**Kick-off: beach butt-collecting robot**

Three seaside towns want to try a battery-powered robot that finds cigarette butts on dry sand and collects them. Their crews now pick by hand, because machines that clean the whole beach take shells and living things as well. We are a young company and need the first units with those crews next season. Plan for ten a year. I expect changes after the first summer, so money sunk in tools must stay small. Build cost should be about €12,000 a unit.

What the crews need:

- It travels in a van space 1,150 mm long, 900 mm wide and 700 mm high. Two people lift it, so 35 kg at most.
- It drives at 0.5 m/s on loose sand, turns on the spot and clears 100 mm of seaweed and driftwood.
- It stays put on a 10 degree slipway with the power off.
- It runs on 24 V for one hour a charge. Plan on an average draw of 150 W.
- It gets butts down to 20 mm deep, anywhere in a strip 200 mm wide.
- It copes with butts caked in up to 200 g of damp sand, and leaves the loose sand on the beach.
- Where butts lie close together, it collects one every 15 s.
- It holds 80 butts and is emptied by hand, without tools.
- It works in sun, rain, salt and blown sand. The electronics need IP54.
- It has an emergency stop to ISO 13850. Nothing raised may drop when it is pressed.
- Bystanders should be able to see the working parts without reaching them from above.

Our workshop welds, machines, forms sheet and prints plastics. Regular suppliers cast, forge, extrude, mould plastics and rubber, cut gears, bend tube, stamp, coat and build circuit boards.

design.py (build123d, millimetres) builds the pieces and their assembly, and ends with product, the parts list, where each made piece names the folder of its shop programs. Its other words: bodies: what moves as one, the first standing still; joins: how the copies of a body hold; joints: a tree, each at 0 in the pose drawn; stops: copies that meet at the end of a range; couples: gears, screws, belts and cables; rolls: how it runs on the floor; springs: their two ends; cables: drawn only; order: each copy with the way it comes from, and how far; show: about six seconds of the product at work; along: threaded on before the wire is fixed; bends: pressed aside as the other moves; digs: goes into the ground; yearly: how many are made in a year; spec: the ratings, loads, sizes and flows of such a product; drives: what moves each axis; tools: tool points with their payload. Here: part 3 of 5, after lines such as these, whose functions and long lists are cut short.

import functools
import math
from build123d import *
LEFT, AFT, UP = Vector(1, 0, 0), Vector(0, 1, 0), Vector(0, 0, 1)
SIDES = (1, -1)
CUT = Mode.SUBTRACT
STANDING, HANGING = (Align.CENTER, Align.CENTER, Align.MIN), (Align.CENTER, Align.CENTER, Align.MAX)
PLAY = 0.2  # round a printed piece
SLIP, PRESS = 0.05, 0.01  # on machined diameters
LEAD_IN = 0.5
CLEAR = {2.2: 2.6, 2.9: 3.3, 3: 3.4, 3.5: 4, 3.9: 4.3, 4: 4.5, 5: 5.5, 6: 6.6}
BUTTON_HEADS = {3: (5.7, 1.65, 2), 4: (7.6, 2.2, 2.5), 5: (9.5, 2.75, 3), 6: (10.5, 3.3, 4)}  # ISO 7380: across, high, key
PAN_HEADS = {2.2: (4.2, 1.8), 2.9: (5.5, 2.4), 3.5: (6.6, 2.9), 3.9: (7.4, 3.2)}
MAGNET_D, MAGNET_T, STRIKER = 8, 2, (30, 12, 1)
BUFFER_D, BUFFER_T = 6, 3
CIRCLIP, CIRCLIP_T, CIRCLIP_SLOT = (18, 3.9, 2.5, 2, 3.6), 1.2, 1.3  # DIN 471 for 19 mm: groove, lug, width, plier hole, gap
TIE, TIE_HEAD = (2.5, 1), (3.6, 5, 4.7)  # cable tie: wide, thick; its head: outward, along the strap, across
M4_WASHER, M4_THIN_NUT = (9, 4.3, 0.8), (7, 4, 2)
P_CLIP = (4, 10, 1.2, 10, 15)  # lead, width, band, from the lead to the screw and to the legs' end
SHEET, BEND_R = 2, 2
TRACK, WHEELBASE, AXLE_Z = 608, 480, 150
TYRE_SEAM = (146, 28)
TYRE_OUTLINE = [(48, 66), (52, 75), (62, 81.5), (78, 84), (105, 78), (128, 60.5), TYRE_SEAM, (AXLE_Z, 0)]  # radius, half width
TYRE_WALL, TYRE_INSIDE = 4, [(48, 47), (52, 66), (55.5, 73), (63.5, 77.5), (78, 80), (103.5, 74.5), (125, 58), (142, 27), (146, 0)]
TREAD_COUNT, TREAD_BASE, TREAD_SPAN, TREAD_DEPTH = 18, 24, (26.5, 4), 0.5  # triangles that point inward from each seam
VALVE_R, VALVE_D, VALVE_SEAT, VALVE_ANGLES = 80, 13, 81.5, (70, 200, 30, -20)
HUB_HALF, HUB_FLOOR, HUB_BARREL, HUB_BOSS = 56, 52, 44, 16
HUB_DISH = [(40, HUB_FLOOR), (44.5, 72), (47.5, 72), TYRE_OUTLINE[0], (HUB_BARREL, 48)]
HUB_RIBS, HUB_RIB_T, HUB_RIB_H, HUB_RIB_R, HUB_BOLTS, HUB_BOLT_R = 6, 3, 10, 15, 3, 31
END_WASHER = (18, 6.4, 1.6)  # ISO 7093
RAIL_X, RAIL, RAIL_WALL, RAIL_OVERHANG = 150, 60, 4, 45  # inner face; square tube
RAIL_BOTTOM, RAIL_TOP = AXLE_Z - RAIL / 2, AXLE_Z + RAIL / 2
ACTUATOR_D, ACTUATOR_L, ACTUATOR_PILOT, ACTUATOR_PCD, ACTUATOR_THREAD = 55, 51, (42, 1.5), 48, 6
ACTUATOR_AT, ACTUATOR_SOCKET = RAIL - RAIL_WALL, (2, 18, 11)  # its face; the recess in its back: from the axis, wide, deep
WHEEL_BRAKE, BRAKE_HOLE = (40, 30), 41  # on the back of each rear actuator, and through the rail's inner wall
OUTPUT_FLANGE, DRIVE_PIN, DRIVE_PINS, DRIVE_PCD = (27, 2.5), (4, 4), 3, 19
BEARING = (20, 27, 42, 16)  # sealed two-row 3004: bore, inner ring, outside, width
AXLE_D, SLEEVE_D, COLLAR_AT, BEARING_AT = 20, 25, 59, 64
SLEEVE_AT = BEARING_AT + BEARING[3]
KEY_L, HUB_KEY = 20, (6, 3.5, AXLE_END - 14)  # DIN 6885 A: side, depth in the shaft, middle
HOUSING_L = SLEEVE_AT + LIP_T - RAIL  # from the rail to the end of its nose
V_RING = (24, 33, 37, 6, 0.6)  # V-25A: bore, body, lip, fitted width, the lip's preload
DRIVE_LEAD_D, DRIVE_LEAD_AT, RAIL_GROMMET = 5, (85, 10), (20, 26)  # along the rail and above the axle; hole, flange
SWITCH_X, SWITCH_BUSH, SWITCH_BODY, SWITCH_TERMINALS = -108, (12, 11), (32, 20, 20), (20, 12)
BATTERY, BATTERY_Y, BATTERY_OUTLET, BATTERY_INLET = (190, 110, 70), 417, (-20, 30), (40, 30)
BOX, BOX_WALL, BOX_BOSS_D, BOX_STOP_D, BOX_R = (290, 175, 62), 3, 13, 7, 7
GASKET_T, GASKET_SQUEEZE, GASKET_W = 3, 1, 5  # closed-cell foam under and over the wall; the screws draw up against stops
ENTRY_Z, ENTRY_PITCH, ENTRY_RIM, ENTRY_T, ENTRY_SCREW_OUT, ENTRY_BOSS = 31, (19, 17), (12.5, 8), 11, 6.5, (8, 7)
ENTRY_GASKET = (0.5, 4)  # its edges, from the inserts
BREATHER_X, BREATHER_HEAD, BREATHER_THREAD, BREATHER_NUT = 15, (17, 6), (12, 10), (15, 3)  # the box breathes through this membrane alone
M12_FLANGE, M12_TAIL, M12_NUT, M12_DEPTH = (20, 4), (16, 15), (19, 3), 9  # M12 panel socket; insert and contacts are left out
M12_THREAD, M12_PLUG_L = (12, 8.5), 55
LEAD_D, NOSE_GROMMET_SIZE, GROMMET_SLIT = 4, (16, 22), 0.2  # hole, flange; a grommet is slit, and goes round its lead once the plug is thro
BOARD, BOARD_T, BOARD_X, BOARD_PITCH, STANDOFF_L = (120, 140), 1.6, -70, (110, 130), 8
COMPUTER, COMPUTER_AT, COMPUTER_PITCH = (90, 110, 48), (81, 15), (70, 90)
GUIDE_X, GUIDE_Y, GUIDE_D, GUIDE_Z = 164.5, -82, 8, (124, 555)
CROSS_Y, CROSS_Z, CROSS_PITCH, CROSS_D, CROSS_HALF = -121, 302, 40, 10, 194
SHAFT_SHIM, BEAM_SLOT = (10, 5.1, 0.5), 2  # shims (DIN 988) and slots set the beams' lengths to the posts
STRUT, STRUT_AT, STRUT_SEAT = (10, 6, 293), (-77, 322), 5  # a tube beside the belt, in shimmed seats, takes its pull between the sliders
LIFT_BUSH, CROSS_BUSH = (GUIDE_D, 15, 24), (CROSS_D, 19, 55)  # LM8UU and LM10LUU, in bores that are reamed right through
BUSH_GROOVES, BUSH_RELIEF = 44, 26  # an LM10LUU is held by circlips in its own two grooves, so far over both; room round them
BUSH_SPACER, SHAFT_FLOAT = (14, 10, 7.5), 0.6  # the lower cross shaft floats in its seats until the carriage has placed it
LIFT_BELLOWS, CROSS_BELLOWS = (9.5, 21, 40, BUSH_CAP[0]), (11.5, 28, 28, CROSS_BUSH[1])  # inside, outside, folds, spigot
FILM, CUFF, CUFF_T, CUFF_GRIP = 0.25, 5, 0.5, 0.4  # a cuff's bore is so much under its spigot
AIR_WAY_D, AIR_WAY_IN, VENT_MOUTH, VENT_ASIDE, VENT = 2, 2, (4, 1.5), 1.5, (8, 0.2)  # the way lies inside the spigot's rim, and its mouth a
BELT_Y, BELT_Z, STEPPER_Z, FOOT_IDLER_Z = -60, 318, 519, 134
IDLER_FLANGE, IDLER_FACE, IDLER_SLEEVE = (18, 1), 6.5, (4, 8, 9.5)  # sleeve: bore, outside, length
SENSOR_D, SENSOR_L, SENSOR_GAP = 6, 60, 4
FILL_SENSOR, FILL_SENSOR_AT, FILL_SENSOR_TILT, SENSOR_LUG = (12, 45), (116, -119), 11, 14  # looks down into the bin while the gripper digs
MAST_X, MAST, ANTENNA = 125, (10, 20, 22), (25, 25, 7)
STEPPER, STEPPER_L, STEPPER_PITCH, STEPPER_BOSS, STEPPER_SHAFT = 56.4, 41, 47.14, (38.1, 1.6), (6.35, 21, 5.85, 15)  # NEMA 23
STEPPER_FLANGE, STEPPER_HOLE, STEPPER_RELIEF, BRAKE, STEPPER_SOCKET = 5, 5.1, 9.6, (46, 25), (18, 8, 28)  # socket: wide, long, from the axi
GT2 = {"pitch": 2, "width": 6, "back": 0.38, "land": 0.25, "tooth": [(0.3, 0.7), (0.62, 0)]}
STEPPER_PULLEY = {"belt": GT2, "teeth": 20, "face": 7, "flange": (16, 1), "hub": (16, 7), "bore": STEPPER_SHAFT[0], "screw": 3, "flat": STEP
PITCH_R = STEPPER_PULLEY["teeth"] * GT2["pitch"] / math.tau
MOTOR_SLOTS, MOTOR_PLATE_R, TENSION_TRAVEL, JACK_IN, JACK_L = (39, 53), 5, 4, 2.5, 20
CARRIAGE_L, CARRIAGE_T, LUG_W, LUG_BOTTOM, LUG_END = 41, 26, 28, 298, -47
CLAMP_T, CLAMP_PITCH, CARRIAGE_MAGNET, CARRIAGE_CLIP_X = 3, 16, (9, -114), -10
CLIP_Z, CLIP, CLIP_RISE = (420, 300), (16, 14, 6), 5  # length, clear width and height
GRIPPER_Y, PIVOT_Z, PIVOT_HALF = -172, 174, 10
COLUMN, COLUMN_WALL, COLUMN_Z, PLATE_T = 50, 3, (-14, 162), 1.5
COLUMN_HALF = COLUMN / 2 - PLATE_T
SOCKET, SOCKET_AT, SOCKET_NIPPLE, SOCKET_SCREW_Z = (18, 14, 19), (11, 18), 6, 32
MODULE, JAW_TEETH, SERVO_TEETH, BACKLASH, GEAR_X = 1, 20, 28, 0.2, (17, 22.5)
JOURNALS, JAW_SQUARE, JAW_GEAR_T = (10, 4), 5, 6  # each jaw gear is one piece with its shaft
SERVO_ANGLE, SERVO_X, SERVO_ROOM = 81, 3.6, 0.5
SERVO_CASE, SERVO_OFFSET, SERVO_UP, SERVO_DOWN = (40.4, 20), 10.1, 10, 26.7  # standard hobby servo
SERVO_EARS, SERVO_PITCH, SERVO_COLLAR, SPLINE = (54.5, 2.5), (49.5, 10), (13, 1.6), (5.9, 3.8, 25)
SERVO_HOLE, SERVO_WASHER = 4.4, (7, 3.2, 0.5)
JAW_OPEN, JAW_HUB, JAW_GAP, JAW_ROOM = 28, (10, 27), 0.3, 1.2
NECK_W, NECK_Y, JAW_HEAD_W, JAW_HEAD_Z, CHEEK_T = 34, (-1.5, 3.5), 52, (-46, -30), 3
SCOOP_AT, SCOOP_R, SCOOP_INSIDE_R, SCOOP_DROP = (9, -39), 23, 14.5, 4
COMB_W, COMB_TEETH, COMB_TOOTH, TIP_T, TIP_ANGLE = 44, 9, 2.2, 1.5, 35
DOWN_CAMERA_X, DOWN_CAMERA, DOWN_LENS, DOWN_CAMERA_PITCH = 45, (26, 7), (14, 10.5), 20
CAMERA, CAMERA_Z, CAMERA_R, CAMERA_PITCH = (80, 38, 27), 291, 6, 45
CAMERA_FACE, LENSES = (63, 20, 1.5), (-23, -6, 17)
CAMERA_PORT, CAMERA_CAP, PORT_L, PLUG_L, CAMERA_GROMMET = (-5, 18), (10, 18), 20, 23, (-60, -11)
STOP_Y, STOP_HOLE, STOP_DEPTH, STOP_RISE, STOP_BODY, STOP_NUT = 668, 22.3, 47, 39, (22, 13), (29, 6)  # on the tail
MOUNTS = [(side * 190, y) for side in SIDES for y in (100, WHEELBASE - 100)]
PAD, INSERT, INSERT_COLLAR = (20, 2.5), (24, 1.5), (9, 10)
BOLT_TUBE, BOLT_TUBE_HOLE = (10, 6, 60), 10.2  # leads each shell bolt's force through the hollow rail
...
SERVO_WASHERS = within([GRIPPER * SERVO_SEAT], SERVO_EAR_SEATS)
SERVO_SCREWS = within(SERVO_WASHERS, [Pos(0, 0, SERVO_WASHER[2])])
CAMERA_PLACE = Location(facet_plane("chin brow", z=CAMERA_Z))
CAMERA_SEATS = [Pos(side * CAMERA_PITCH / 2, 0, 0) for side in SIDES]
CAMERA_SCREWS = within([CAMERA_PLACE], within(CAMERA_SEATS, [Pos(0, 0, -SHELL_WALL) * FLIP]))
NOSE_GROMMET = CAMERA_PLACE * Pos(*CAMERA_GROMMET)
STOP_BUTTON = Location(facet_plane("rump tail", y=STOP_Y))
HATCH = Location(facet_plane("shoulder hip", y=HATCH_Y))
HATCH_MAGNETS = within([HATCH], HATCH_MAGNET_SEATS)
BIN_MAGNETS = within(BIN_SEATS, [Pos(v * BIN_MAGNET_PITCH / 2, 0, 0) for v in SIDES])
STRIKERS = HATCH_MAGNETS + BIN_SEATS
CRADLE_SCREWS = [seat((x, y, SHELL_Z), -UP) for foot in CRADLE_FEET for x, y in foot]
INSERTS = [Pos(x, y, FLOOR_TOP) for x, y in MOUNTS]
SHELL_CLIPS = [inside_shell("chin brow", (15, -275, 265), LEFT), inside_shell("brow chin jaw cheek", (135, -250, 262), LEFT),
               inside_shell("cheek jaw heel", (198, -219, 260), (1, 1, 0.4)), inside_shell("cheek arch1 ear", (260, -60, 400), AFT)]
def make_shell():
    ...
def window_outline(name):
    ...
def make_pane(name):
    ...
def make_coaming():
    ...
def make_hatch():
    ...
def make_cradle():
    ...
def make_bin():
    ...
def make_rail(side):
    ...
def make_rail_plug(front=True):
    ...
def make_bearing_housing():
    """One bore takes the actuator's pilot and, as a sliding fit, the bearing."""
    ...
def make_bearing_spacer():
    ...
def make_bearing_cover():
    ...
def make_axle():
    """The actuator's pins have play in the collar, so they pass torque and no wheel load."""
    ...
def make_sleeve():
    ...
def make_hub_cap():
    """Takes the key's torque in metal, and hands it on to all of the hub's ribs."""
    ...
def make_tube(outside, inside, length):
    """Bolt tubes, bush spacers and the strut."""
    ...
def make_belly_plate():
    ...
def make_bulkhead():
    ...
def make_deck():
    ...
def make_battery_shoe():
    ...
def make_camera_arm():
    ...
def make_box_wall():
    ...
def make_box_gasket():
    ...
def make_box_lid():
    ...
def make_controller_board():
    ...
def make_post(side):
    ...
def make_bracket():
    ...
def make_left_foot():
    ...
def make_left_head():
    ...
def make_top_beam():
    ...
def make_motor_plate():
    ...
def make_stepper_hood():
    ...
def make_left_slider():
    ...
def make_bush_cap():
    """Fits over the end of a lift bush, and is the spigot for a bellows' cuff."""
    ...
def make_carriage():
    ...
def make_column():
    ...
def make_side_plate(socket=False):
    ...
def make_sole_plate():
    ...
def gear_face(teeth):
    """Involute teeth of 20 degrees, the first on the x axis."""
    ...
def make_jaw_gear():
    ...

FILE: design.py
def make_jaw():
    centre, bottom, back = PIVOT_HALF - JAW_GAP, SCOOP_AT[1] - SCOOP_R, SCOOP_AT[0] - SCOOP_R
    pitch = (COMB_W - COMB_TOOTH) / (COMB_TEETH - 1)
    with BuildPart() as jaw:
        with BuildSketch(Plane.YZ):
            with Locations(SCOOP_AT):
                Circle(SCOOP_R)
            with Locations(Rot(0, 0, JAW_OPEN) * Pos(0, COLUMN_Z[0] - PLATE_T - JAW_ROOM)):
                Rectangle(4 * SCOOP_R, SCOOP_R, align=(Align.CENTER, Align.MIN), mode=CUT)  # open, it clears the sole plate
            with Locations((NECK_Y[1], SCOOP_AT[1]), (centre, bottom)):
                Rectangle(SCOOP_R + 10, 2 * SCOOP_R, align=Align.MIN, mode=CUT)
        extrude(amount=NECK_W / 2, both=True)
        block((-JAW_HUB[1] / 2, JAW_HUB[1] / 2), NECK_Y, (SCOOP_AT[1], 0))
        with BuildSketch(Plane.YZ):
            with Locations(SCOOP_AT):
                Circle(SCOOP_R)
            with Locations((centre, JAW_HEAD_Z[1])):
                Rectangle(2 * SCOOP_R, 2 * SCOOP_R, align=Align.MAX, mode=Mode.INTERSECT)
        extrude(amount=JAW_HEAD_W / 2, both=True)
        boss([seat((CHEEK_T - JAW_HEAD_W / 2, SCOOP_AT[0], SCOOP_AT[1] - SCOOP_DROP), LEFT)], 2 * SCOOP_INSIDE_R, JAW_HEAD_W - 2 * CHEEK_T, CUT)
        for side in SIDES:
            block((side * COMB_W / 2, side * JAW_HEAD_W), (back, PIVOT_HALF), (bottom, JAW_HEAD_Z[0]), CUT)
            block((side * COMB_W / 2, side * JAW_HEAD_W), (centre - 1, PIVOT_HALF), JAW_HEAD_Z, CUT)
        with Locations((0, 0, JAW_HEAD_Z[0])):
            with GridLocations(pitch, 0, COMB_TEETH - 1, 1):
                Box(pitch - COMB_TOOTH, 2 * SCOOP_R, SCOOP_R, align=HANGING, mode=CUT)
        with Locations(Pos(0, centre, bottom + TIP_T) * Rot(-TIP_ANGLE, 0, 0)):
            Box(COMB_W, SCOOP_R, SCOOP_DROP + 1, align=STANDING, mode=CUT)  # bevels the tips
        boss([seat((-JAW_HUB[1] / 2, 0, 0), LEFT)], *JAW_HUB)
        Box(JAW_HUB[1], JAW_SQUARE + PLAY, JAW_SQUARE + PLAY, mode=CUT)
    return jaw.part


# Bought pieces: fasteners

def shank(d, length, point=0.12):
    return [(d / 2, 0), (d / 2, point * d - length), (d / 2 - min(point, 0.4) * d, -length), (0, -length)]


def hexagon(across_flats, z=0):
    with BuildSketch(Plane.XY.offset(z)) as flats:
        RegularPolygon(across_flats / 2, 6, major_radius=False)
    return flats.sketch


def make_button_screw(d, length):
    head, height, key = BUTTON_HEADS[d]
    with BuildPart() as screw:
        with BuildSketch(Plane.XZ):
            with BuildLine():
                Polyline((0.2 * head, height), (0, height), *shank(d, length)[::-1], (head / 2, 0), (head / 2, 0.15 * height))
                RadiusArc((head / 2, 0.15 * height), (0.2 * head, height), -head / 2)
            make_face()
        revolve()
        extrude(hexagon(key, height), amount=-0.6 * height, mode=CUT)
    return screw.part


def make_cap_screw(d, length):
    with BuildPart() as screw:
        revolve(outline((0, d), (0.77 * d, d), (0.85 * d, 0.9 * d), (0.85 * d, 0), *shank(d, length)))
        extrude(hexagon(0.8 * d, d), amount=-0.55 * d, mode=CUT)
    return screw.part


def make_set_screw(d, length):
    with BuildPart() as screw:
        revolve(outline((0, 0), *shank(d, length)))
        extrude(hexagon(d / 2), amount=-0.4 * length, mode=CUT)
    return screw.part


def make_tapping_screw(d, length):
    head, height = PAN_HEADS[d]
    with BuildPart() as screw:
        revolve(outline((0, height), (head / 2, height), (head / 2, 0), *shank(d, length, 0.8)))
        fillet(rim(screw, -1), height / 2)
        with Locations((0, 0, height)):
            for turn in (0, 90):
                Box(0.5 * head, 0.12 * head, 0.6 * height, rotation=(0, 0, turn), align=HANGING, mode=CUT)
    return screw.part


def make_ring(outside, inside, height):
    """Washers, sleeves and bearing rings."""
    with BuildPart() as ring:
        revolve(outline((inside / 2, 0), (outside / 2, 0), (outside / 2, height), (inside / 2, height)))
    return ring.part


def make_rod(d, length, edge=0.3):
    """Pins, shafts, magnets and barrel switches."""
    with BuildPart() as rod:
        Cylinder(d / 2, length, align=STANDING)
        chamfer(rod.edges().filter_by(GeomType.CIRCLE), edge)
    return rod.part


def make_nut(across_flats, d, height):
    with BuildPart() as nut:
        extrude(hexagon(across_flats), amount=height)
        boss([Pos()], d, height, CUT)
    return nut.part


def make_key(key):
    with BuildPart() as feather:
        with BuildSketch():
            SlotOverall(KEY_L, key[0])
        extrude(amount=key[0])
    return feather.part


def make_buffer():
    with BuildPart() as buffer:
        Cone((BUFFER_D - 1) / 2, BUFFER_D / 2, BUFFER_T, align=HANGING)
    return buffer.part


def make_striker():
    with BuildPart() as striker:
        with BuildSketch():
            RectangleRounded(*STRIKER[:2], 2)
        extrude(amount=STRIKER[2])
    return striker.part


def make_circlip():
    """As sprung into the groove of a shaft, with its lugs toward x."""
    groove, lug, width, eye, gap = CIRCLIP
    reach = groove / 2 + lug - eye
    turn = math.degrees(math.asin((gap / 2 + eye) / reach))
    with BuildPart() as ring:
        with BuildSketch():
            with Locations((-0.2 * width, 0)):
                Circle(groove / 2 + 0.8 * width)
            with Locations(*[Rot(0, 0, side * turn) * Pos(reach, 0) for side in SIDES]):
                Circle(eye)
                Circle(eye / 2, mode=CUT)
            Circle(groove / 2, mode=CUT)
            Rectangle(groove, gap, align=(Align.MIN, Align.CENTER), mode=CUT)
        extrude(amount=CIRCLIP_T)
    return ring.part


def make_tie(d):
    """A cable tie, drawn tight round a diameter and cut off."""
    with BuildPart() as tie:
        Cylinder(d / 2 + TIE[1], TIE[0])
        Cylinder(d / 2, TIE[0], mode=CUT)
        with Locations((d / 2, 0, 0)):
            Box(*TIE_HEAD, align=(Align.MIN, Align.CENTER, Align.CENTER))
    return tie.part


def make_p_clip():
    d, width, band, screw, end = P_CLIP
    with BuildPart() as clip:
        with BuildSketch(Plane.XZ):
            Rectangle(end, 2 * band, align=Align.MIN)  # its two legs, screwed shut
            with Locations((0, d / 2 + band)):
                Circle(d / 2 + band)
                Circle(d / 2, mode=CUT)
        extrude(amount=width / 2, both=True)
        fillet(clip.edges().filter_by(Axis.Z).group_by(Axis.X)[-1], 0.4 * width)
        boss([Pos(screw, 0)], CLEAR[3.9], 2 * band, CUT)
    return clip.part


def make_pane_tape(name):
    with BuildPart() as tape:
        for lap, mode in ((PANE_LAP, Mode.ADD), (TAPE_IN, CUT)):
            with BuildSketch():
                Polygon(*window_outline(name), align=None)
                offset(amount=lap)
            extrude(amount=TAPE_T, mode=mode)
    return tape.part


def make_bonding_nut():
    with BuildPart() as nut:
        Cylinder(INSERT[0] / 2, INSERT[1], align=STANDING)
        Cylinder(INSERT_COLLAR[0] / 2, INSERT_COLLAR[1], align=STANDING)
        boss(ring_of(0.7 * INSERT[0], 6), 4, INSERT[1], CUT)
        boss([Pos()], 5, INSERT_COLLAR[1], CUT)
    return nut.part


# Bought pieces: wheels and drives

def tyre_section(points):
    """From the hub's barrel up the side wall, over the crown's arc and back."""
    left, right = points[:-1], [(r, -w) for r, w in points[:-1]]
    with BuildSketch(Plane.XZ) as section:
        with BuildLine():
            crown = ThreePointArc(left[-1], points[-1], right[-1])
            Spline(*left[:0:-1], tangents=(-(crown % 0), Vector(left[1]) - Vector(left[2])))
            Spline(*right[:0:-1], tangents=(crown % 1, Vector(right[1]) - Vector(right[2])))
            Polyline(right[1], right[0], left[0], left[1])
        make_face()
    return section.sketch


def make_tyre():
    skin = HUB_DISH[-1:] + TYRE_OUTLINE
    with BuildPart() as tread:
        with BuildSketch(Plane.XZ.offset(AXLE_Z + 1)):
            Polygon((-TREAD_BASE / 2, TREAD_SPAN[0]), (0, TREAD_SPAN[1]), (TREAD_BASE / 2, TREAD_SPAN[0]), align=None)
        extrude(amount=-3 * TYRE_WALL)
        revolve(tyre_section([(r - TREAD_DEPTH, w) for r, w in skin]), mode=CUT)
    with BuildPart() as tyre:
        revolve(tyre_section(skin))
        with BuildSketch(Plane.XZ):
            with Locations(*[(TYRE_SEAM[0] - 0.6, v * TYRE_SEAM[1]) for v in SIDES]):
                Circle(1.1)  # mould seams
        revolve()
        revolve(tyre_section(TYRE_INSIDE), mode=CUT)
        with Locations(Pos(), Rot(0, 0, 180 / TREAD_COUNT) * FLIP):
            with PolarLocations(0, TREAD_COUNT, 90 / TREAD_COUNT):
                add(tread.part, mode=CUT)
        boss([Pos(VALVE_R, 0, VALVE_SEAT)], VALVE_D + 3, TYRE_WALL, CUT)
    return tyre.part


def make_valve():
    with BuildPart() as valve:
        Cylinder(VALVE_D / 2, 3, align=STANDING)
        Cylinder(VALVE_D / 4, 5, align=STANDING)
        fillet(rim(valve, -1), 1)
    return valve.part


def make_hub():
    half = [((AXLE_D + PLAY) / 2, HUB_HALF), (HUB_BOSS, HUB_HALF), (HUB_BOSS, HUB_FLOOR), *HUB_DISH]
    with BuildPart() as hub:
        revolve(outline(*half, *[(r, -w) for r, w in half[::-1]]))
        room = (HUB_BOSS - 2, HUB_BARREL - 3)
        revolve(outline(*[(r, v * (HUB_FLOOR - 4)) for v in SIDES for r in room[::v]]), mode=CUT)
        with Locations(Pos(0, 0, HUB_FLOOR), FLIP * Pos(0, 0, HUB_FLOOR)):
            with PolarLocations(HUB_RIB_R, HUB_RIBS, 180 / HUB_RIBS):
                Box(HUB_BARREL - HUB_RIB_R, HUB_RIB_T, HUB_HALF + HUB_RIB_H - HUB_FLOOR, align=(Align.MIN, Align.CENTER, Align.MIN))
        holes(within([Pos(0, 0, HUB_FLOOR)], HUB_BOLT_RING), 5, 2 * HUB_FLOOR)
    return hub.part


def make_hub_bolt():
    with BuildPart() as bolt:
        Cylinder(2.5, 2 * HUB_FLOOR)
        for z in (HUB_FLOOR, -HUB_FLOOR - 4):
            extrude(hexagon(8, z), amount=4)
    return bolt.part


def make_v_ring():
    (inside, body, lip), (width, preload) = (d / 2 for d in V_RING[:3]), V_RING[3:]
    with BuildPart() as ring:
        revolve(outline((inside, width), (body, width), (body, 2.6), (body - 2, 2.2), (lip, 0.6), (lip, -preload), (lip - 1, -preload), (inside, 2)))
    return ring.part


def make_actuator(braked=False):
    start, width, depth = ACTUATOR_SOCKET
    back = -ACTUATOR_L - WHEEL_BRAKE[1] * braked
    with BuildPart() as case:
        Cylinder(ACTUATOR_D / 2, ACTUATOR_L, align=HANGING)
        boss([Pos()], *ACTUATOR_PILOT)
        boss([Pos(0, 0, back)], WHEEL_BRAKE[0], -back)
        chamfer(rim(case, 0) + rim(case, -1), LEAD_IN)
        block((start, ACTUATOR_D), (-width / 2, width / 2), (back, back + depth), CUT)  # sealed, keyed socket for supply, bus and brake
        holes(ACTUATOR_RING, 3, ACTUATOR_THREAD)
        holes([Pos(0, 0, ACTUATOR_PILOT[1])], OUTPUT_FLANGE[0] + PLAY, ACTUATOR_PILOT[1] + 8)
    return case.part


def make_actuator_output():
    with BuildPart() as output:
        boss([Pos(0, 0, -8)], OUTPUT_FLANGE[0], OUTPUT_FLANGE[1] + 8)
        boss(ring_of(DRIVE_PCD, DRIVE_PINS, OUTPUT_FLANGE[1]), *DRIVE_PIN)
        chamfer(output.edges().group_by(Axis.Z)[-1], 0.3)
    return output.part


def make_motor_shaft(shaft):
    d, length, flat, flat_length = shaft
    with BuildPart() as spindle:
        boss([Pos(0, 0, -8)], d, length + 8)
        chamfer(rim(spindle, -1), 0.4)
        block((-d, d / 2 - flat), (-d, d), (length - flat_length, length), CUT)
    return spindle.part


def make_stepper():
    width, length, reach = STEPPER_SOCKET
    with BuildPart() as motor:
        Box(STEPPER, STEPPER, STEPPER_L, align=HANGING)
        chamfer(motor.edges().filter_by(Axis.Z), 2)
        with BuildSketch(Plane.XY.offset(-STEPPER_FLANGE)):
            with PolarLocations(STEPPER / math.sqrt(2), 4, 45):
                Rectangle(STEPPER_RELIEF * math.sqrt(2), STEPPER_RELIEF)
            with GridLocations(STEPPER_PITCH, STEPPER_PITCH, 2, 2):
                Circle(STEPPER_RELIEF / 2)
        extrude(amount=-STEPPER_L, mode=CUT)  # the screws' heads lie in these flutes
        boss([Pos()], *STEPPER_BOSS)
        boss([Pos(0, 0, -STEPPER_L) * FLIP], *BRAKE)
        block((-width / 2, width / 2), (-reach, 0), (-STEPPER_L - length, -STEPPER_L))  # keyed socket for windings and brake
        holes(STEPPER_SEATS, STEPPER_HOLE, STEPPER_FLANGE)
        holes([Pos(0, 0, STEPPER_BOSS[1])], STEPPER_SHAFT[0] + PLAY, STEPPER_BOSS[1] + 8)
    return motor.part


def toothed_face(pulley):
    r, teeth = pitch_radius(pulley), pulley["teeth"]
    turns = [(k * math.tau / teeth + u / r, r - depth) for k in range(teeth) for u, depth in tooth_outline(pulley["belt"], 0.08)]
    return Face(Wire.make_polygon([(radius * math.cos(a), radius * math.sin(a), 0) for a, radius in turns]))


def make_pulley(pulley):
    half, (flange_d, flange_t) = pulley["face"] / 2, pulley["flange"]
    with BuildPart() as wheel:
        extrude(toothed_face(pulley), amount=half, both=True)
        boss([Pos(0, 0, half), FLIP * Pos(0, 0, half)], flange_d, flange_t)
        boss([Pos(0, 0, half + flange_t)], *pulley["hub"])
        Cylinder(pulley["bore"] / 2, 8 * half, mode=CUT)
        holes(set_screw_seats(pulley), pulley["screw"], pulley["hub"][0] / 2)
    return wheel.part


def make_idler(toothed):
    with BuildPart() as idler:
        if toothed:
            extrude(toothed_face(STEPPER_PULLEY), amount=IDLER_FACE / 2, both=True)
        else:
            Cylinder(PITCH_R - GT2["back"], IDLER_FACE)
        boss([Pos(0, 0, IDLER_FACE / 2), FLIP * Pos(0, 0, IDLER_FACE / 2)], *IDLER_FLANGE)
        Cylinder((IDLER_SLEEVE[1] + 0.1) / 2, IDLER_SLEEVE[2], mode=CUT)
    return idler.part


def make_belt(belt, path, first, teeth):
    """A toothed belt as it lies on its wheels, with its first tooth so far along."""
    inside = [belt_point(path, first + k * belt["pitch"] + u, -depth) for k in range(teeth) for u, depth in tooth_outline(belt)]
    with BuildPart() as band:
        with BuildLine() as back:
            for k, (*_, wrap, run) in enumerate(path):
                a, m, b, c = (belt_point(path, belt_length(path[:k]) + s, belt["back"]) for s in (0, wrap / 2, wrap, wrap + run))
                ThreePointArc(a, m, b)
                Line(b, c)
        extrude(Face(back.wire(), [Wire.make_polygon(inside)]), amount=belt["width"], dir=UP, clean=False)
    return band.part


def make_belt_clamp():
    land = CLAMP_Z + GT2["land"]
    with BuildPart() as clamp:
        block((-LUG_W / 2, LUG_W / 2), (BELT_Y - CLAMP_PITCH / 2 - 4, BELT_Y + CLAMP_PITCH / 2 + 4), (land, land + CLAMP_T))
        with BuildSketch(Plane(BELT_PLANE)):
            with Locations(*[(side * (H_END + k * GT2["pitch"]), CLAMP_Z) for side in SIDES for k in range(6)]):
                Polygon(*tooth_outline(GT2, 0.05)[::-1], align=None)
        extrude(amount=GT2["width"] / 2 + 0.5, both=True, mode=CUT)
        holes(CLAMP_SEATS, CLEAR[2.9], CLAMP_T)
    return clamp.part


def make_cross_shaft():
    with BuildPart() as shaft:
        Cylinder(CROSS_D / 2, 2 * CROSS_HALF)
        chamfer(shaft.edges().filter_by(GeomType.CIRCLE), LEAD_IN)
        holes([Pos(0, 0, CROSS_HALF), FLIP * Pos(0, 0, CROSS_HALF)], 5, 12)
    return shaft.part


def make_cross_bush():
    d, outside, length = CROSS_BUSH
    with BuildPart() as bush:
        add(make_ring(outside - PRESS, d + 0.04, length))
        with BuildSketch(Plane.XZ):
            with Locations(*[(outside / 2, length / 2 + v * (BUSH_GROOVES - CIRCLIP_SLOT) / 2) for v in SIDES]):
                Rectangle(outside - CIRCLIP[0], CIRCLIP_SLOT)
        revolve(mode=CUT)
    return bush.part


def make_bellows(name):
    (inside, outside, folds, spigot), length = BELLOWS[name][:2]
    pitch = (length - 2 * CUFF) / (2 * folds)
    weld = FILM * math.hypot(pitch, (outside - inside) / 2) / pitch  # the film's thickness, measured across the axis
    bore = [(outside / 2 - weld if k % 2 else inside / 2, CUFF + k * pitch) for k in range(1, 2 * folds)]
    ends = [[((spigot - CUFF_GRIP) / 2 + wall, z) for z in zs] for wall in (0, CUFF_T) for zs in ((0, CUFF), (length - CUFF, length))]
    with BuildPart() as bellows:
        revolve(outline(*ends[0], *bore, *ends[1], *(ends[2] + [(r + weld, z) for r, z in bore] + ends[3])[::-1]))
    return bellows.part


def make_vent():
    with BuildPart() as vent:
        boss([Pos()], *VENT)  # its weave is left out
    return vent.part


def make_servo():
    with BuildPart() as servo:
        with BuildSketch(Plane(SERVO_MIDDLE).offset(-SERVO_DOWN)):
            RectangleRounded(*SERVO_CASE, 1)
        extrude(amount=SERVO_DOWN + SERVO_UP)
        with BuildSketch(Plane(SERVO_MIDDLE)):
            RectangleRounded(SERVO_EARS[0], SERVO_CASE[1] - 2, 1)
        extrude(amount=SERVO_EARS[1])
        boss([Pos(0, 0, SERVO_UP)], SERVO_COLLAR[0] - SLIP, SERVO_COLLAR[1])
        chamfer(rim(servo, -1), 0.3)
        holes(SERVO_EAR_SEATS, SERVO_HOLE, SERVO_EARS[1])
        holes([Pos(0, 0, SPLINE_TOP)], SPLINE[0] + PLAY, SPLINE_TOP - SERVO_UP + 4)
    return servo.part


def spline_face(z):
    d, _, teeth = SPLINE
    return Face(Wire.make_polygon([Vector(d / 2 - 0.3 * (k % 2), 0, z).rotate(Axis.Z, k * 180 / teeth) for k in range(2 * teeth)]))


def make_servo_spline():
    with BuildPart() as spline:
        extrude(spline_face(SERVO_UP - 4), amount=SPLINE_TOP - SERVO_UP + 4, dir=UP)
        holes([Pos(0, 0, SPLINE_TOP)], 3, 5.5)
    return spline.part


def make_servo_gear():
    low, top = (x - SERVO_X for x in GEAR_X)
    with BuildPart() as gear:
        extrude(Pos(0, 0, low) * gear_face(SERVO_TEETH), amount=top - low, dir=UP)
        boss([Pos(0, 0, low) * FLIP], 10, low - SPLINE_TOP + SPLINE[1] - 0.3)
        extrude(spline_face(SPLINE_TOP), amount=SPLINE[1], dir=-UP, mode=CUT)
        holes([Pos(0, 0, top)], 6.2, top - SPLINE_TOP - 2)
        holes([Pos(0, 0, top)], CLEAR[3], top)
    return gear.part


# Bought pieces: electrics

def make_socket():
    (y, z), face = SOCKET_AT, -COLUMN / 2
    with BuildPart() as socket:
        with Locations((face - SOCKET[0] / 2, y, z)):
            Box(*SOCKET)
        fillet(socket.edges().filter_by(Axis.Z).group_by(Axis.X)[0], 1.5)
        block((face - 2, face), (y, COLUMN / 2), (z, SOCKET_SCREW_Z + 3.5))
        boss([seat((face, y, z), LEFT)], SOCKET_NIPPLE, PLATE_T)
        holes([SOCKET_SEAT], CLEAR[2.2], 2)
    return socket.part


def make_battery():
    with BuildPart() as battery:
        Box(*BATTERY, align=STANDING)
        fillet(battery.edges(), 3)
        boss([Pos(*at, BATTERY[2]) for at in (BATTERY_OUTLET, BATTERY_INLET)], 16, 6)  # keyed sockets for load and charger
    return battery.part


def make_computer():
    with BuildPart() as computer:
        with BuildSketch():
            RectangleRounded(*COMPUTER[:2], 3)
        extrude(amount=COMPUTER[2])
        with Locations((0, 0, COMPUTER[2])):
            with GridLocations(6, 0, 13, 1):
                Box(3.5, COMPUTER[1], 5, align=HANGING, mode=CUT)  # cooling fins
        boss(grid(COMPUTER_PITCH), 4, 8, CUT)
    return computer.part


def make_entry_gasket(name):
    with BuildPart() as gasket:
        with BuildSketch(Plane.XY.offset(-GASKET_SQUEEZE)):
            for edge, mode in zip(ENTRY_GASKET[::-1], (Mode.ADD, CUT)):
                RectangleRounded(*[size + 2 * edge for size in ENTRY_WINDOWS[name]], edge, mode=mode)
        extrude(amount=GASKET_T)
    return gasket.part


def make_entry_frame(name):
    w, h = ENTRY_WINDOWS[name]
    with BuildPart() as frame:
        with BuildSketch():
            RectangleRounded(w + 2 * ENTRY_RIM[0], h + 2 * ENTRY_RIM[1], 4)
            Rectangle(w, h, mode=CUT)
        extrude(amount=ENTRY_T)
        holes(ENTRY_SCREW_SEATS[name], CLEAR[3.5], ENTRY_T)
        boss(ENTRY_SCREW_SEATS[name], PAN_HEADS[3.5][0] + 1, ENTRY_T, CUT)
        add(make_entry_gasket(name), mode=CUT)
    return frame.part


def make_entry_inserts(name):
    with BuildPart() as inserts:
        Box(*ENTRY_WINDOWS[name], ENTRY_T, align=STANDING)
        for place, d in ENTRY_WAYS[name].values():
            boss([place], d, ENTRY_T, CUT)
    return inserts.part


def make_grommet(hole, flange, panel, d):
    with BuildPart() as grommet:
        revolve(outline((d / 2, 3), (flange / 2 - 2, 3), (flange / 2, 1), (flange / 2, 0), (hole / 2, 0), (hole / 2, -panel),
                        (hole / 2 + 1, -panel), (hole / 2, -panel - 2), (d / 2, -panel - 2)))
        block((0, flange), (-GROMMET_SLIT / 2, GROMMET_SLIT / 2), (-flange, flange), CUT)
    return grommet.part


def make_m12_socket():
    with BuildPart() as socket:
        boss([Pos()], *M12_FLANGE)
        boss([FLIP], *M12_TAIL)
        holes([Pos(0, 0, M12_FLANGE[1])], M12_THREAD[0], M12_DEPTH)
    return socket.part


def make_m12_plug(wired=True):
    """A straight cable plug, or the cap for an idle socket."""
    with BuildPart() as plug:
        boss([FLIP], *M12_THREAD)
        boss([Pos()], M12_FLANGE[0], 5.5)
        if wired:
            boss([Pos()], M12_FLANGE[0] - 1, M12_PLUG_L - M12_THREAD[1])
        chamfer(rim(plug, -1), 1)
    return plug.part


def make_breather():
    with BuildPart() as breather:
        boss([Pos()], *BREATHER_HEAD)
        fillet(rim(breather, -1), 1.5)
        boss([FLIP], *BREATHER_THREAD)  # its membrane and air ways are left out
    return breather.part


def make_clip():
    length, width, height = CLIP
    with BuildPart() as clip:
        Box(length, width + 6, 1.5, align=STANDING)
        with BuildSketch(Plane.YZ):
            with Locations((0, CLIP_RISE)):
                RectangleRounded(width + 3, height + 3, 2.5)
                RectangleRounded(width, height, 1, mode=CUT)
        extrude(amount=3, both=True)
    return clip.part


def make_main_switch():
    with BuildPart() as switch:
        with Locations((0, 0, -SHEET)):
            Box(*SWITCH_BODY, align=HANGING)
        boss([Pos(0, 0, -SHEET)], *SWITCH_BUSH)
        boss([Pos(0, 0, 8) * Rot(0, 8, 0)], 5, 17)
        with Locations(*grid(SWITCH_TERMINALS, -SHEET - SWITCH_BODY[2])):
            Cylinder(3, 8, align=HANGING)  # its leads are potted in
    return switch.part


def make_stop_body():
    with BuildPart() as body:
        boss([Pos()], 29.5, 11)
        fillet(rim(body, -1), 1.2)
        boss([FLIP], *STOP_BODY)
    return body.part


def make_stop_head():
    with BuildPart() as head:
        revolve(outline((0, 11), (9, 11), (9, 20), (15, 20), (15, STOP_RISE), (0, STOP_RISE)))
        fillet(rim(head, -1), 9)
    return head.part


def make_stop_contacts():
    with BuildPart() as contacts:
        with Locations((0, 0, -STOP_BODY[1])):
            Box(29.5, 29.5, 6, align=HANGING)
            Box(10, 38, STOP_DEPTH - STOP_BODY[1], align=HANGING)
    return contacts.part


def make_camera():
    with BuildPart() as camera:
        with BuildSketch():
            RectangleRounded(*CAMERA[:2], CAMERA_R)
        extrude(amount=CAMERA[2])
        fillet(rim(camera, -1), 2)
        with BuildSketch(Plane.XY.offset(CAMERA[2])):
            RectangleRounded(*CAMERA_FACE[:2], 2)
        extrude(amount=-CAMERA_FACE[2] - 0.5, mode=CUT)
        boss(CAMERA_SEATS, 4, 7, CUT)
    return camera.part


LENS_SEATS = [Pos(x, 0, CAMERA[2] - 1.2) for x in LENSES]
CAMERA_SOCKET, CAMERA_BLANK = (seat((-CAMERA[0] / 2, *at), -LEFT) for at in (CAMERA_PORT, CAMERA_CAP))


def make_camera_face():
    with BuildPart() as face:
        with BuildSketch(Plane.XY.offset(CAMERA[2] - 0.5)):
            RectangleRounded(*CAMERA_FACE[:2], 2)
        extrude(amount=-CAMERA_FACE[2])
        add([place * make_ring(10.5, 7, 1) for place in LENS_SEATS], mode=CUT)
        boss([Pos(CAMERA_FACE[0] / 2 - 3.5, 0, CAMERA[2] - 1.2)], 4, 1, CUT)  # light sensor
    return face.part


def make_connector(*steps):
    """A round connector, from its diameters and lengths."""
    with BuildPart() as connector:
        for k, (d, length) in enumerate(steps):
            boss([Pos(0, 0, sum(step[1] for step in steps[:k]))], d, length)
        chamfer(rim(connector, -1), LEAD_IN)
    return connector.part

def make_down_camera():
    with BuildPart() as camera:
        Box(DOWN_CAMERA[0], DOWN_CAMERA[0], DOWN_CAMERA[1], align=STANDING)
        boss([FLIP], *DOWN_LENS)
        boss([Pos(0, 4, DOWN_CAMERA[1])], 6, 4)  # its lead is potted in
        holes(DOWN_CAMERA_SEATS, CLEAR[2.2], DOWN_CAMERA[1])
    return camera.part


def make_lamp():
    with BuildPart() as lamp:
        Cylinder(2.5, 8.6, align=STANDING)
        fillet(rim(lamp, -1), 2.4)
        Cylinder(2.9, 1, align=STANDING)
        Cylinder(2.5, 4, align=HANGING)  # its wires are potted in
    return lamp.part


def make_antenna():
    with BuildPart() as antenna:
        Box(*ANTENNA, align=STANDING)
        fillet(antenna.edges().filter_by(Axis.Z) + rim(antenna, -1), 2)
    return antenna.part


if __name__ == "__main__":
    panes, tapes = ({name: make(name) for name in WINDOWS} for make in (make_pane, make_pane_tape))
    tyre, valve, hub, hub_bolt, hub_cap = make_tyre(), make_valve(), make_hub(), make_hub_bolt(), make_hub_cap()
    axle, sleeve, v_ring, housing, cover = make_axle(), make_sleeve(), make_v_ring(), make_bearing_housing(), make_bearing_cover()
    inner_ring, outer_ring = make_ring(BEARING[1], BEARING[0], BEARING[3]), make_ring(BEARING[2], BEARING[1] + PLAY, BEARING[3])
    actuator, braked_actuator, output = make_actuator(), make_actuator(braked=True), make_actuator_output()
    bearing_spacer, actuator_screw = make_bearing_spacer(), make_cap_screw(3, 30)
    jaw_gear, servo_washer, shaft_shim, gasket = make_jaw_gear(), make_ring(*SERVO_WASHER), make_ring(*SHAFT_SHIM), make_box_gasket()
    m12_socket, m12_nut, m12_plug = make_m12_socket(), make_nut(M12_NUT[0], M12_TAIL[0], M12_NUT[1]), make_m12_plug()
    stepper_pulley, gantry_belt = make_pulley(STEPPER_PULLEY), make_belt(GT2, H_BELT, H_TOOTH, H_TEETH)  # its ends butt under the clamp
    hub_key, end_washer, bolt_tube, bush_spacer = make_key(HUB_KEY), make_ring(*END_WASHER), make_tube(*BOLT_TUBE), make_tube(*BUSH_SPACER)
    front_plug, rear_plug, bulkhead, shoe, bracket = make_rail_plug(), make_rail_plug(front=False), make_bulkhead(), make_battery_shoe(), make_bracket()
    foot, head, slider, hood, jaw = make_left_foot(), make_left_head(), make_left_slider(), make_stepper_hood(), make_jaw()
    stepper, stepper_shaft, cross_shaft = make_stepper(), make_motor_shaft(STEPPER_SHAFT), make_cross_shaft()
    foot_idler, beam_idler, idler_sleeve = make_idler(toothed=True), make_idler(toothed=False), make_ring(IDLER_SLEEVE[1], *IDLER_SLEEVE[::2])
    motor_plate, plate_washer, jack_nut = make_motor_plate(), make_ring(*M4_WASHER), make_nut(*M4_THIN_NUT)
    lift_bush, cross_bush = make_ring(LIFT_BUSH[1] - PRESS, LIFT_BUSH[0] + 0.04, LIFT_BUSH[2]), make_cross_bush()
    bush_cap, cross_circlip = make_bush_cap(), make_circlip()
    lift_tie, cross_tie = (make_tie(size[3] - CUFF_GRIP + 2 * CUFF_T) for size in (LIFT_BELLOWS, CROSS_BELLOWS))
    lift_shaft, sensor = make_rod(GUIDE_D, GUIDE_Z[1] - GUIDE_Z[0], LEAD_IN), make_rod(SENSOR_D, SENSOR_L)
    bellows, vent = {name: make_bellows(name) for name in BELLOWS}, make_vent()
    magnet, buffer, clip, p_clip = FLIP * make_rod(MAGNET_D, MAGNET_T, 0.2), FLIP * make_buffer(), make_clip(), make_p_clip()
    standoff, grommet, lens = make_nut(5.5, 3, STANDOFF_L), make_grommet(*RAIL_GROMMET, RAIL_WALL, DRIVE_LEAD_D), make_ring(10.5, 7, 0.7)
    pad, bonding_nut = make_ring(PAD[0], CLEAR[5], PAD[1]), make_bonding_nut()
    button, tapping, grub = functools.cache(make_button_screw), functools.cache(make_tapping_screw), functools.cache(make_set_screw)
    mount_bolt, striker = make_cap_screw(5, 80), make_striker()

    assembly = Compound(children=[
        Location() * make_rail(1),  # Left rail-1
        Location() * make_rail(-1),  # Right rail-1
        *[p * front_plug for p in FRONT_PLUGS],  # Front plug
        *[p * rear_plug for p in REAR_PLUGS],  # Rear plug
        *[p * tapping(3.5, 13) for p in FRONT_PLUG_SCREWS],  # Front plug screw
        *[p * tapping(3.5, 13) for p in REAR_PLUG_SCREWS],  # Rear plug screw
        *[p * bulkhead for p in BULKHEADS],  # Bulkhead
        *[p * button(4, 6) for p in BULKHEAD_SCREWS],  # Bulkhead screw
        Pos(0, 0, BELLY_Z) * make_belly_plate(),  # Belly plate-1
        *[p * button(4, 6) for p in BELLY_SCREWS],  # Belly screw
        BATTERY_PLACE * make_battery(),  # Battery-1
        *[p * shoe for p in SHOES],  # Battery shoe
        *[p * tapping(3.5, 13) for p in SHOE_SCREWS],  # Shoe screw
        *[p * clip for p in BATTERY_CLIPS],  # Battery clip

        *[p * cover for p in FRONT_DRIVES],  # Bearing cover
        *[p * button(4, 8) for p in COVER_SCREWS],  # Cover screw
        *[p * grommet for p in RAIL_GROMMETS],  # Rail grommet
        *[p * actuator for p in ACTUATORS[::2]],  # Wheel actuator
        *[p * output for p in ACTUATORS[::2]],  # Actuator output
        *[p * braked_actuator for p in ACTUATORS[1::2]],  # Braked actuator
        *[p * output for p in ACTUATORS[1::2]],  # Braked output
        *[p * actuator_screw for p in ACTUATOR_SCREWS],  # Actuator screw
        *[p * housing for p in HOUSINGS],  # Bearing housing
        *[p * button(4, 10) for p in HOUSING_SCREWS],  # Housing screw
        *[p * Pos(0, 0, ACTUATOR_PILOT[1]) * bearing_spacer for p in ACTUATORS],  # Bearing spacer
        *[p * Pos(0, 0, BEARING_AT) * inner_ring for p in DRIVES],  # Wheel bearing inner ring
        *[p * Pos(0, 0, BEARING_AT) * outer_ring for p in DRIVES],  # Wheel bearing outer ring
        *[p * axle for p in DRIVES],  # Axle
        *[p * Pos(0, 0, SLEEVE_AT) * sleeve for p in DRIVES],  # Sleeve
        *[p * Pos(0, 0, HOUSING_L) * v_ring for p in HOUSINGS],  # V-ring
        *[p * hub for p in WHEELS],  # Hub
        *[p * hub_bolt for p in within(WHEELS, HUB_BOLT_RING)],  # Hub bolt
        *[p * tyre for p in TYRES],  # Tyre
        *[p * Pos(VALVE_R, 0, VALVE_SEAT) * valve for p in TYRES],  # Tyre valve
        *[p * hub_key for p in HUB_KEYS],  # Hub key
        *[p * Pos(0, 0, HUB_HALF) * hub_cap for p in WHEELS],  # Hub cap
        *[p * end_washer for p in END_WASHERS],  # End washer
        *[p * button(6, 16) for p in END_SCREWS],  # End screw

        ON_DECK * make_deck(),  # Deck-1
        *[p * button(4, 6) for p in DECK_SCREWS],  # Deck screw
        ON_DECK * make_box_wall(),  # Box wall-1
        *[p * tapping(3.5, 13) for p in BOX_SCREWS],  # Box screw
        *[ON_DECK * Pos(0, 0, z) * gasket for z in (0, BOX[2] - GASKET_T)],  # Box gasket
        ON_DECK * Pos(0, 0, BOX[2]) * make_box_lid(),  # Box lid-1
        *[p * tapping(3.5, 13) for p in LID_SCREWS],  # Lid screw
        ON_DECK * ENTRY_SEATS["Front"] * make_entry_frame("Front"),  # Front entry frame-1
        ON_DECK * ENTRY_SEATS["Front"] * make_entry_inserts("Front"),  # Front entry inserts-1
        ON_DECK * ENTRY_SEATS["Front"] * make_entry_gasket("Front"),  # Front entry gasket-1
        ON_DECK * ENTRY_SEATS["Rear"] * make_entry_frame("Rear"),  # Rear entry frame-1
        ON_DECK * ENTRY_SEATS["Rear"] * make_entry_inserts("Rear"),  # Rear entry inserts-1
        ON_DECK * ENTRY_SEATS["Rear"] * make_entry_gasket("Rear"),  # Rear entry gasket-1
        *[p * tapping(3.5, 16) for p in ENTRY_SCREWS],  # Entry screw
        ON_DECK * BREATHER_SEAT * make_breather(),  # Breather-1
        ON_DECK * BREATHER_SEAT * Pos(0, 0, -BOX_WALL) * FLIP * make_nut(BREATHER_NUT[0], BREATHER_THREAD[0], BREATHER_NUT[1]),  # Breather nut-1
        M12_SOCKETS[0] * m12_socket,  # Network socket-1
        M12_SOCKETS[1] * m12_socket,  # Stop socket-1
        M12_SOCKETS[2] * m12_socket,  # Charge socket-1
        *[p * m12_nut for p in M12_NUTS],  # Socket nut
        M12_PLUGS[0] * m12_plug,  # Network plug-1
        M12_PLUGS[1] * m12_plug,  # Stop plug-1
        M12_PLUGS[2] * make_m12_plug(wired=False),  # Charge cap-1
        MAIN_SWITCH * make_main_switch(),  # Main switch-1
        MAIN_SWITCH * make_nut(15, SWITCH_BUSH[0], 4),  # Switch nut-1
        *[p * standoff for p in STANDOFFS],  # Standoff
        *[p * button(3, 5) for p in STANDOFF_SCREWS],  # Standoff screw
        BOARD_PLACE * make_controller_board(),  # Controller board-1
        *[p * button(3, 5) for p in BOARD_SCREWS],  # Board screw
        ON_DECK * Pos(*COMPUTER_AT) * make_computer(),  # Vision computer-1
        *[p * button(4, 8) for p in COMPUTER_SCREWS],  # Computer screw
        Location() * make_camera_arm(),  # Camera arm-1
        *[p * button(4, 12) for p in ARM_SCREWS],  # Arm screw
        DOWN_CAMERA_PLACE * make_down_camera(),  # Down camera-1
        *[p * tapping(2.2, 13) for p in DOWN_CAMERA_SCREWS],  # Down camera screw
        LAMP * make_lamp(),  # Status lamp-1

        POSTS[1] * make_post(1),  # Left post-1
        POSTS[-1] * make_post(-1),  # Right post-1
        *[p * button(4, 10) for p in POST_SCREWS],  # Post screw
        *[p * bracket for p in BRACKETS],  # Bracket
        *[p * button(4, 10) for p in BRACKET_POST_SCREWS],  # Bracket post screw
        *[p * button(4, 10) for p in BRACKET_RAIL_SCREWS],  # Bracket rail screw
        Location() * foot,  # Left foot-1
        Location() * mirrored(foot),  # Right foot-1
        *[p * tapping(3.5, 13) for p in FOOT_SCREWS],  # Foot screw
        Location() * head,  # Left head-1
        Location() * mirrored(head),  # Right head-1
        Location() * make_top_beam(),  # Top beam-1
        *[p * tapping(3.5, 16) for p in HEAD_SCREWS],  # Head screw
        *[p * button(4, 10) for p in BEAM_SCREWS],  # Beam screw
        *[p * lift_shaft for p in on_guides(GUIDE_Z[0])],  # Lift shaft
        *[p * buffer for p in FOOT_BUFFERS],  # Foot buffer
        *[p * buffer for p in HEAD_BUFFERS],  # Head buffer
        LIFT_SENSORS[1] * sensor,  # Lift home switch-1
        CROSS_SENSOR * sensor,  # Cross home switch-1
        FILL_SENSOR_PLACE * make_rod(*FILL_SENSOR),  # Fill sensor-1
        ANTENNA_PLACE * make_antenna(),  # Antenna-1
        *[p * clip for p in POST_CLIPS],  # Post clip
        BEAM_CLIP * clip,  # Beam clip-1
        *[p * p_clip for p in P_CLIPS],  # P-clip
        *[p * tapping(3.9, 13) for p in P_CLIP_SCREWS],  # P-clip screw
        *[p * hood for p in STEPPERS],  # Stepper hood
        *[p * button(3, 8) for p in HOOD_SCREWS],  # Hood screw
        *[p * motor_plate for p in STEPPERS],  # Motor plate
        *[p * plate_washer for p in PLATE_WASHERS],  # Plate washer
        *[p * button(4, 12) for p in PLATE_SCREWS],  # Plate screw
        *[p * grub(4, JACK_L) for p in JACK_SCREWS],  # Jack screw
        *[p * jack_nut for p in JACK_NUTS],  # Jack nut
        *[p * stepper for p in STEPPERS],  # Stepper
        *[p * stepper_shaft for p in STEPPER_SHAFTS],  # Stepper shaft
        *[p * button(4, 12) for p in STEPPER_SCREWS],  # Stepper screw
        *[p * FLIP * stepper_pulley for p in STEPPER_PULLEYS],  # Stepper pulley
        *[p * grub(3, 5) for p in STEPPER_SET_SCREWS],  # Stepper set screw
        *[p * foot_idler for p in FOOT_IDLERS],  # Foot idler
        *[p * Pos(0, 0, -IDLER_SLEEVE[2]) * idler_sleeve for p in FOOT_IDLER_SCREWS],  # Foot idler bearing
        *[p * tapping(3.9, 19) for p in FOOT_IDLER_SCREWS],  # Foot idler screw
        BELT_PLANE * Pos(0, 0, -GT2["width"] / 2) * gantry_belt,  # Gantry belt-1
        *[p * bellows["Lower bellows"] for p in BELLOWS["Lower bellows"][-1]],  # Lower bellows
        *[p * bellows["Upper bellows"] for p in BELLOWS["Upper bellows"][-1]],  # Upper bellows
        *[p * lift_tie for p in TIES["Lower bellows"] + TIES["Upper bellows"]],  # Lift tie
        *[p * vent for p in FOOT_VENTS],  # Foot vent
        *[p * vent for p in HEAD_VENTS],  # Head vent

        Location() * slider,  # Left slider-1
        Location() * mirrored(slider),  # Right slider-1
        *[p * lift_bush for p in LIFT_BUSHES],  # Lift bush
        *[p * bush_spacer for p in BUSH_SPACERS],  # Bush spacer
        *[p * bush_cap for p in BUSH_CAPS],  # Bush cap
        *[p * tapping(2.2, 9.5) for p in BUSH_CAP_SCREWS],  # Bush cap screw
        *[p * cross_shaft for p in on_cross_shafts(0)],  # Cross shaft
        *[p * shaft_shim for p in SHAFT_SHIMS],  # Shaft shim
        *[p * button(5, 12) for p in SHAFT_SCREWS],  # Shaft screw
        STRUT_SHIMS[0] * FLIP * make_tube(*STRUT),  # Strut-1
        *[p * shaft_shim for p in STRUT_SHIMS],  # Strut shim
        *[p * beam_idler for p in BEAM_IDLERS],  # Beam idler
        *[p * Pos(0, 0, -IDLER_SLEEVE[2]) * idler_sleeve for p in BEAM_IDLER_SCREWS],  # Beam idler bearing
        *[p * tapping(3.9, 19) for p in BEAM_IDLER_SCREWS],  # Beam idler screw
        *[p * buffer for p in SLIDER_BUFFERS],  # Slider buffer
        SLIDER_MAGNETS[1] * magnet,  # Slider magnet-1
        *[p * bellows["Left bellows"] for p in BELLOWS["Left bellows"][-1]],  # Left bellows
        *[p * bellows["Right bellows"] for p in BELLOWS["Right bellows"][-1]],  # Right bellows
        *[p * cross_tie for p in TIES["Left bellows"] + TIES["Right bellows"]],  # Cross tie
        *[p * vent for p in SLIDER_VENTS],  # Slider vent

        CARRIAGE * make_carriage(),  # Carriage-1
        *[p * cross_bush for p in CROSS_BUSHES],  # Cross bush
        *[p * cross_circlip for p in CROSS_CIRCLIPS],  # Cross circlip
        CARRIAGE_CLIP * clip,  # Carriage clip-1
        CARRIAGE * CARRIAGE_MAGNET_SEAT * magnet,  # Carriage magnet-1
        CARRIAGE * make_belt_clamp(),  # Belt clamp-1
        *[p * tapping(2.9, 13) for p in CLAMP_SCREWS],  # Clamp screw
        GRIPPER * make_column(),  # Column-1
        *[p * tapping(3.9, 19) for p in MOUNT_SCREWS],  # Column screw
        GRIPPER * seat((COLUMN_HALF, 0, 0), LEFT, AFT) * make_side_plate(),  # Side plate-1
        GRIPPER * seat((-COLUMN / 2, 0, 0), LEFT, AFT) * make_side_plate(socket=True),  # Socket plate-1
        *[p * tapping(2.2, 6.5) for p in SIDE_SCREWS],  # Side screw
        GRIPPER * Pos(0, 0, COLUMN_Z[0]) * make_sole_plate(),  # Sole plate-1
        *[p * tapping(2.2, 6.5) for p in SOLE_SCREWS],  # Sole screw
        GRIPPER * make_socket(),  # Servo socket-1
        GRIPPER * SOCKET_SEAT * tapping(2.2, 9.5),  # Socket screw-1
        GRIPPER * SERVO_SEAT * make_servo(),  # Servo-1
        *[p * servo_washer for p in SERVO_WASHERS],  # Servo washer
        *[p * tapping(2.9, 9.5) for p in SERVO_SCREWS],  # Servo screw
        SERVO_OUTPUT * make_servo_spline(),  # Servo spline-1
        SERVO_OUTPUT * make_servo_gear(),  # Servo gear-1
        GEAR_SCREW * button(3, 6),  # Gear screw-1
        *[p * jaw for p in JAWS],  # Jaw
        *[p * jaw_gear for p in JAW_GEARS],  # Jaw gear

        Location() * make_shell(),  # Shell-1
        *[p * panes["upper front"] for p in pane_places("upper front")],  # Upper front pane
        *[p * panes["lower front"] for p in pane_places("lower front")],  # Lower front pane
        *[p * panes["roof"] for p in pane_places("roof")],  # Roof pane
        *[p * panes["brow"] for p in pane_places("brow")],  # Brow pane
        *[p * panes["temple"] for p in pane_places("temple")],  # Temple pane
        *[p * panes["cheek"] for p in pane_places("cheek")],  # Cheek pane
        *[p * panes["side"] for p in pane_places("side")],  # Side pane
        *[p * panes["quarter"] for p in pane_places("quarter")],  # Quarter pane
        *[p * panes["roof side"] for p in pane_places("roof side")],  # Roof side pane
        *[p * tapes["upper front"] for p in tape_places("upper front")],  # Upper front tape
        *[p * tapes["lower front"] for p in tape_places("lower front")],  # Lower front tape
        *[p * tapes["roof"] for p in tape_places("roof")],  # Roof tape
        *[p * tapes["brow"] for p in tape_places("brow")],  # Brow tape
        *[p * tapes["temple"] for p in tape_places("temple")],  # Temple tape
        *[p * tapes["cheek"] for p in tape_places("cheek")],  # Cheek tape
        *[p * tapes["side"] for p in tape_places("side")],  # Side tape
        *[p * tapes["quarter"] for p in tape_places("quarter")],  # Quarter tape
        *[p * tapes["roof side"] for p in tape_places("roof side")],  # Roof side tape
        *[p * bonding_nut for p in INSERTS],  # Bonding nut
        *[Pos(x, y, RAIL_TOP) * pad for x, y in MOUNTS],  # Shell pad
        *[p * FLIP * bolt_tube for p in MOUNT_BOLTS],  # Bolt tube
        *[p * mount_bolt for p in MOUNT_BOLTS],  # Shell bolt
        *[p * striker for p in STRIKERS],  # Striker
        *[p * clip for p in SHELL_CLIPS],  # Shell clip
        HATCH * make_coaming(),  # Coaming-1
        HATCH * make_hatch(),  # Hatch-1
        *[p * magnet for p in HATCH_MAGNETS],  # Hatch magnet
        Location() * make_cradle(),  # Cradle-1
        *[p * tapping(3.5, 13) for p in CRADLE_SCREWS],  # Cradle screw
        Location() * make_bin(),  # Bin-1
        *[p * magnet for p in BIN_MAGNETS],  # Bin magnet
        CAMERA_PLACE * make_camera(),  # Front camera-1
        CAMERA_PLACE * make_camera_face(),  # Camera face-1
        *[p * lens for p in within([CAMERA_PLACE], LENS_SEATS)],  # Lens ring
        CAMERA_PLACE * CAMERA_SOCKET * make_connector((9, PORT_L - 12), (12, 8), (10, 4)),  # Camera socket-1
        CAMERA_PLACE * CAMERA_BLANK * make_connector((4, 4), (7, 4)),  # Camera blank-1
        CAMERA_PLACE * CAMERA_SOCKET * Pos(0, 0, PORT_L) * make_connector((12.5, PLUG_L - 6), (9, 6)),  # Camera plug-1
        *[p * button(4, 8) for p in CAMERA_SCREWS],  # Camera screw

        NOSE_GROMMET * make_grommet(*NOSE_GROMMET_SIZE, SHELL_WALL, LEAD_D),  # Nose grommet-1
        STOP_BUTTON * make_stop_body(),  # Stop button body-1
        STOP_BUTTON * Pos(0, 0, -SHELL_WALL) * FLIP * make_ring(STOP_NUT[0], STOP_BODY[0], STOP_NUT[1]),  # Stop button nut-1
        STOP_BUTTON * make_stop_head(),  # Stop button head-1
        STOP_BUTTON * make_stop_contacts(),  # Stop button contacts-1
    ])


# The product

def xyz(v):
    return [round(c, 4) + 0 for c in v]


def copies(name, count, k=0, of=1):
    """The names of a piece's copies, or of the k-th of so many equal shares of them."""
    return [f"{name}-{n + 1}" for n in range(k * count // of, (k + 1) * count // of)]


def made(name, material, finish, **more):
    return {name: {"folder": name.lower().replace(" ", "_"), "material": material, "finish": finish, **more}}


def unit(name, material, finish, grams, **more):
    return {"bought": name, "material": material, "finish": finish, "grams": grams, **more}


def thread(place, d, pitch, depth, male=False):
    return {"male": male, "d": d, "pitch": pitch, "from": xyz(place.position), "to": xyz((place * Pos(0, 0, -depth)).position)}


BLUE, BLACK, BRIGHT, STAINLESS = "#1593c8 plastic", "black plastic", "aluminium", "stainless steel"
BLUE_ANODISED, BLACK_ANODISED = "#1593c8 anodised aluminium", "#1c1c1e anodised aluminium"
PRINTED = {BLUE: ["Left foot", "Right foot", "Left head", "Right head", "Top beam", "Stepper hood", "Left slider", "Right slider",
                  "Carriage", "Column", "Jaw", "Camera arm", "Bin"],
           BLACK: ["Front plug", "Rear plug", "Battery shoe", "Box wall", "Coaming", "Hatch", "Cradle", "Bush cap"]}
SHEET_METAL = ["Belly plate", "Bulkhead", "Deck", "Box lid", "Side plate", "Socket plate", "Sole plate"]
PANES, TAPES = ({name: f"{name.capitalize()} {layer}" for name in WINDOWS} for layer in ("pane", "tape"))
TAPE_GRAMS = 0.0045  # a millimetre
SCREWS = {
    "ISO7380 M3x5": ["Standoff", "Board"], "ISO7380 M3x6": ["Gear"], "ISO7380 M3x8": ["Hood"], "ISO4762 M3x30": ["Actuator"], "ISO7380 M4x6": ["Bulkhead", "Belly", "Deck"],
    "ISO7380 M4x8": ["Cover", "Computer", "Camera"], "ISO7380 M4x10": ["Housing", "Post", "Bracket post", "Bracket rail", "Beam"],
    "ISO7380 M4x12": ["Arm", "Plate", "Stepper"], "ISO7380 M5x12": ["Shaft"], "ISO7380 M6x16": ["End"], "ISO4026 M3x5": ["Stepper set"], "ISO4026 M4x20": ["Jack"],
    "TAPPING 2.2x6.5": ["Side", "Sole"], "TAPPING 2.2x9.5": ["Socket", "Bush cap"], "TAPPING 2.2x13": ["Down camera"], "TAPPING 2.9x9.5": ["Servo"], "TAPPING 2.9x13": ["Clamp"],
    "TAPPING 3.5x13": ["Front plug", "Rear plug", "Shoe", "Box", "Lid", "Foot", "Cradle"], "TAPPING 3.5x16": ["Head", "Entry"],
    "TAPPING 3.9x13": ["P-clip"], "TAPPING 3.9x19": ["Foot idler", "Beam idler", "Column"],
}
WHEEL_UNIT = "balloon beach wheel 300 x 168, soft PVC on a PP hub, bore 20, 45 kg"
ACTUATOR_UNIT = "sealed brushless servo actuator 55 mm, IP67 with its plug, with planetary gearbox 36:1, encoder and CAN driver, 24 V 2 A, 40 rpm, 8 N m"
BRAKED_UNIT = f"{ACTUATOR_UNIT}, with spring-applied brake 24 V 5 W, 0.24 N m at the motor"
BEARING_UNIT = "sealed two-row angular contact ball bearing 3004-2RS, 20 x 42 x 16"
STEPPER_UNIT = "stepper motor NEMA 23, 41 long, 1.4 A, 0.55 N m, with spring-applied brake 24 V 7 W, 0.5 N m"
SERVO_UNIT = "sealed digital servo 40 x 20, metal gears, 6.8 V 2.6 A, 2 N m"
CAMERA_UNIT = "sealed stereo depth camera, 4 W, power and data on one M12 lead"
STOP_UNIT = "sealed emergency stop for a 22 mm hole, 30 mm mushroom head, turned to release, two opening contacts"
IDLER_UNITS = ("toothed idler GT2, 20 teeth, ball bearing bore 4", "smooth idler 12 mm, ball bearing bore 4")


def pulley_unit(name, pulley, grams):
    pitch, wall = {3: 0.5, 4: 0.7, 5: 0.8}[pulley["screw"]], (pulley["hub"][0] - pulley["bore"]) / 2
    tapped = [thread(mouth, pulley["screw"], pitch, wall) for mouth in set_screw_seats(pulley)]
    return unit(f"toothed pulley {name}, {pulley['teeth']} teeth, bore {pulley['bore']}", "aluminium", BRIGHT, grams, threads=tapped)


def m12_units(name, code, amps=4):
    """A panel socket and the plug or cap that is screwed into it."""
    threads = [thread(Pos(), M12_TAIL[0], 1.5, M12_TAIL[1], male=True), thread(Pos(0, 0, M12_FLANGE[1]), M12_THREAD[0], 1, M12_DEPTH)]
    socket = unit(f"sealed M12 panel socket, {code}-coded, 4 poles, {amps} A, M16 bush", "brass", "nickel", 21, threads=threads)
    male = [thread(Pos(), M12_THREAD[0], 1, M12_THREAD[1], male=True)]
    if name == "Charge":
        return {"Charge socket": socket, "Charge cap": unit("sealing cap for an M12 socket", "PA6", BLACK, 3, threads=male)}
    return {f"{name} socket": socket, f"{name} plug": unit(f"sealed straight M12 plug, {code}-coded, 4 poles, {amps} A", "PA6", BLACK, 23, threads=male)}
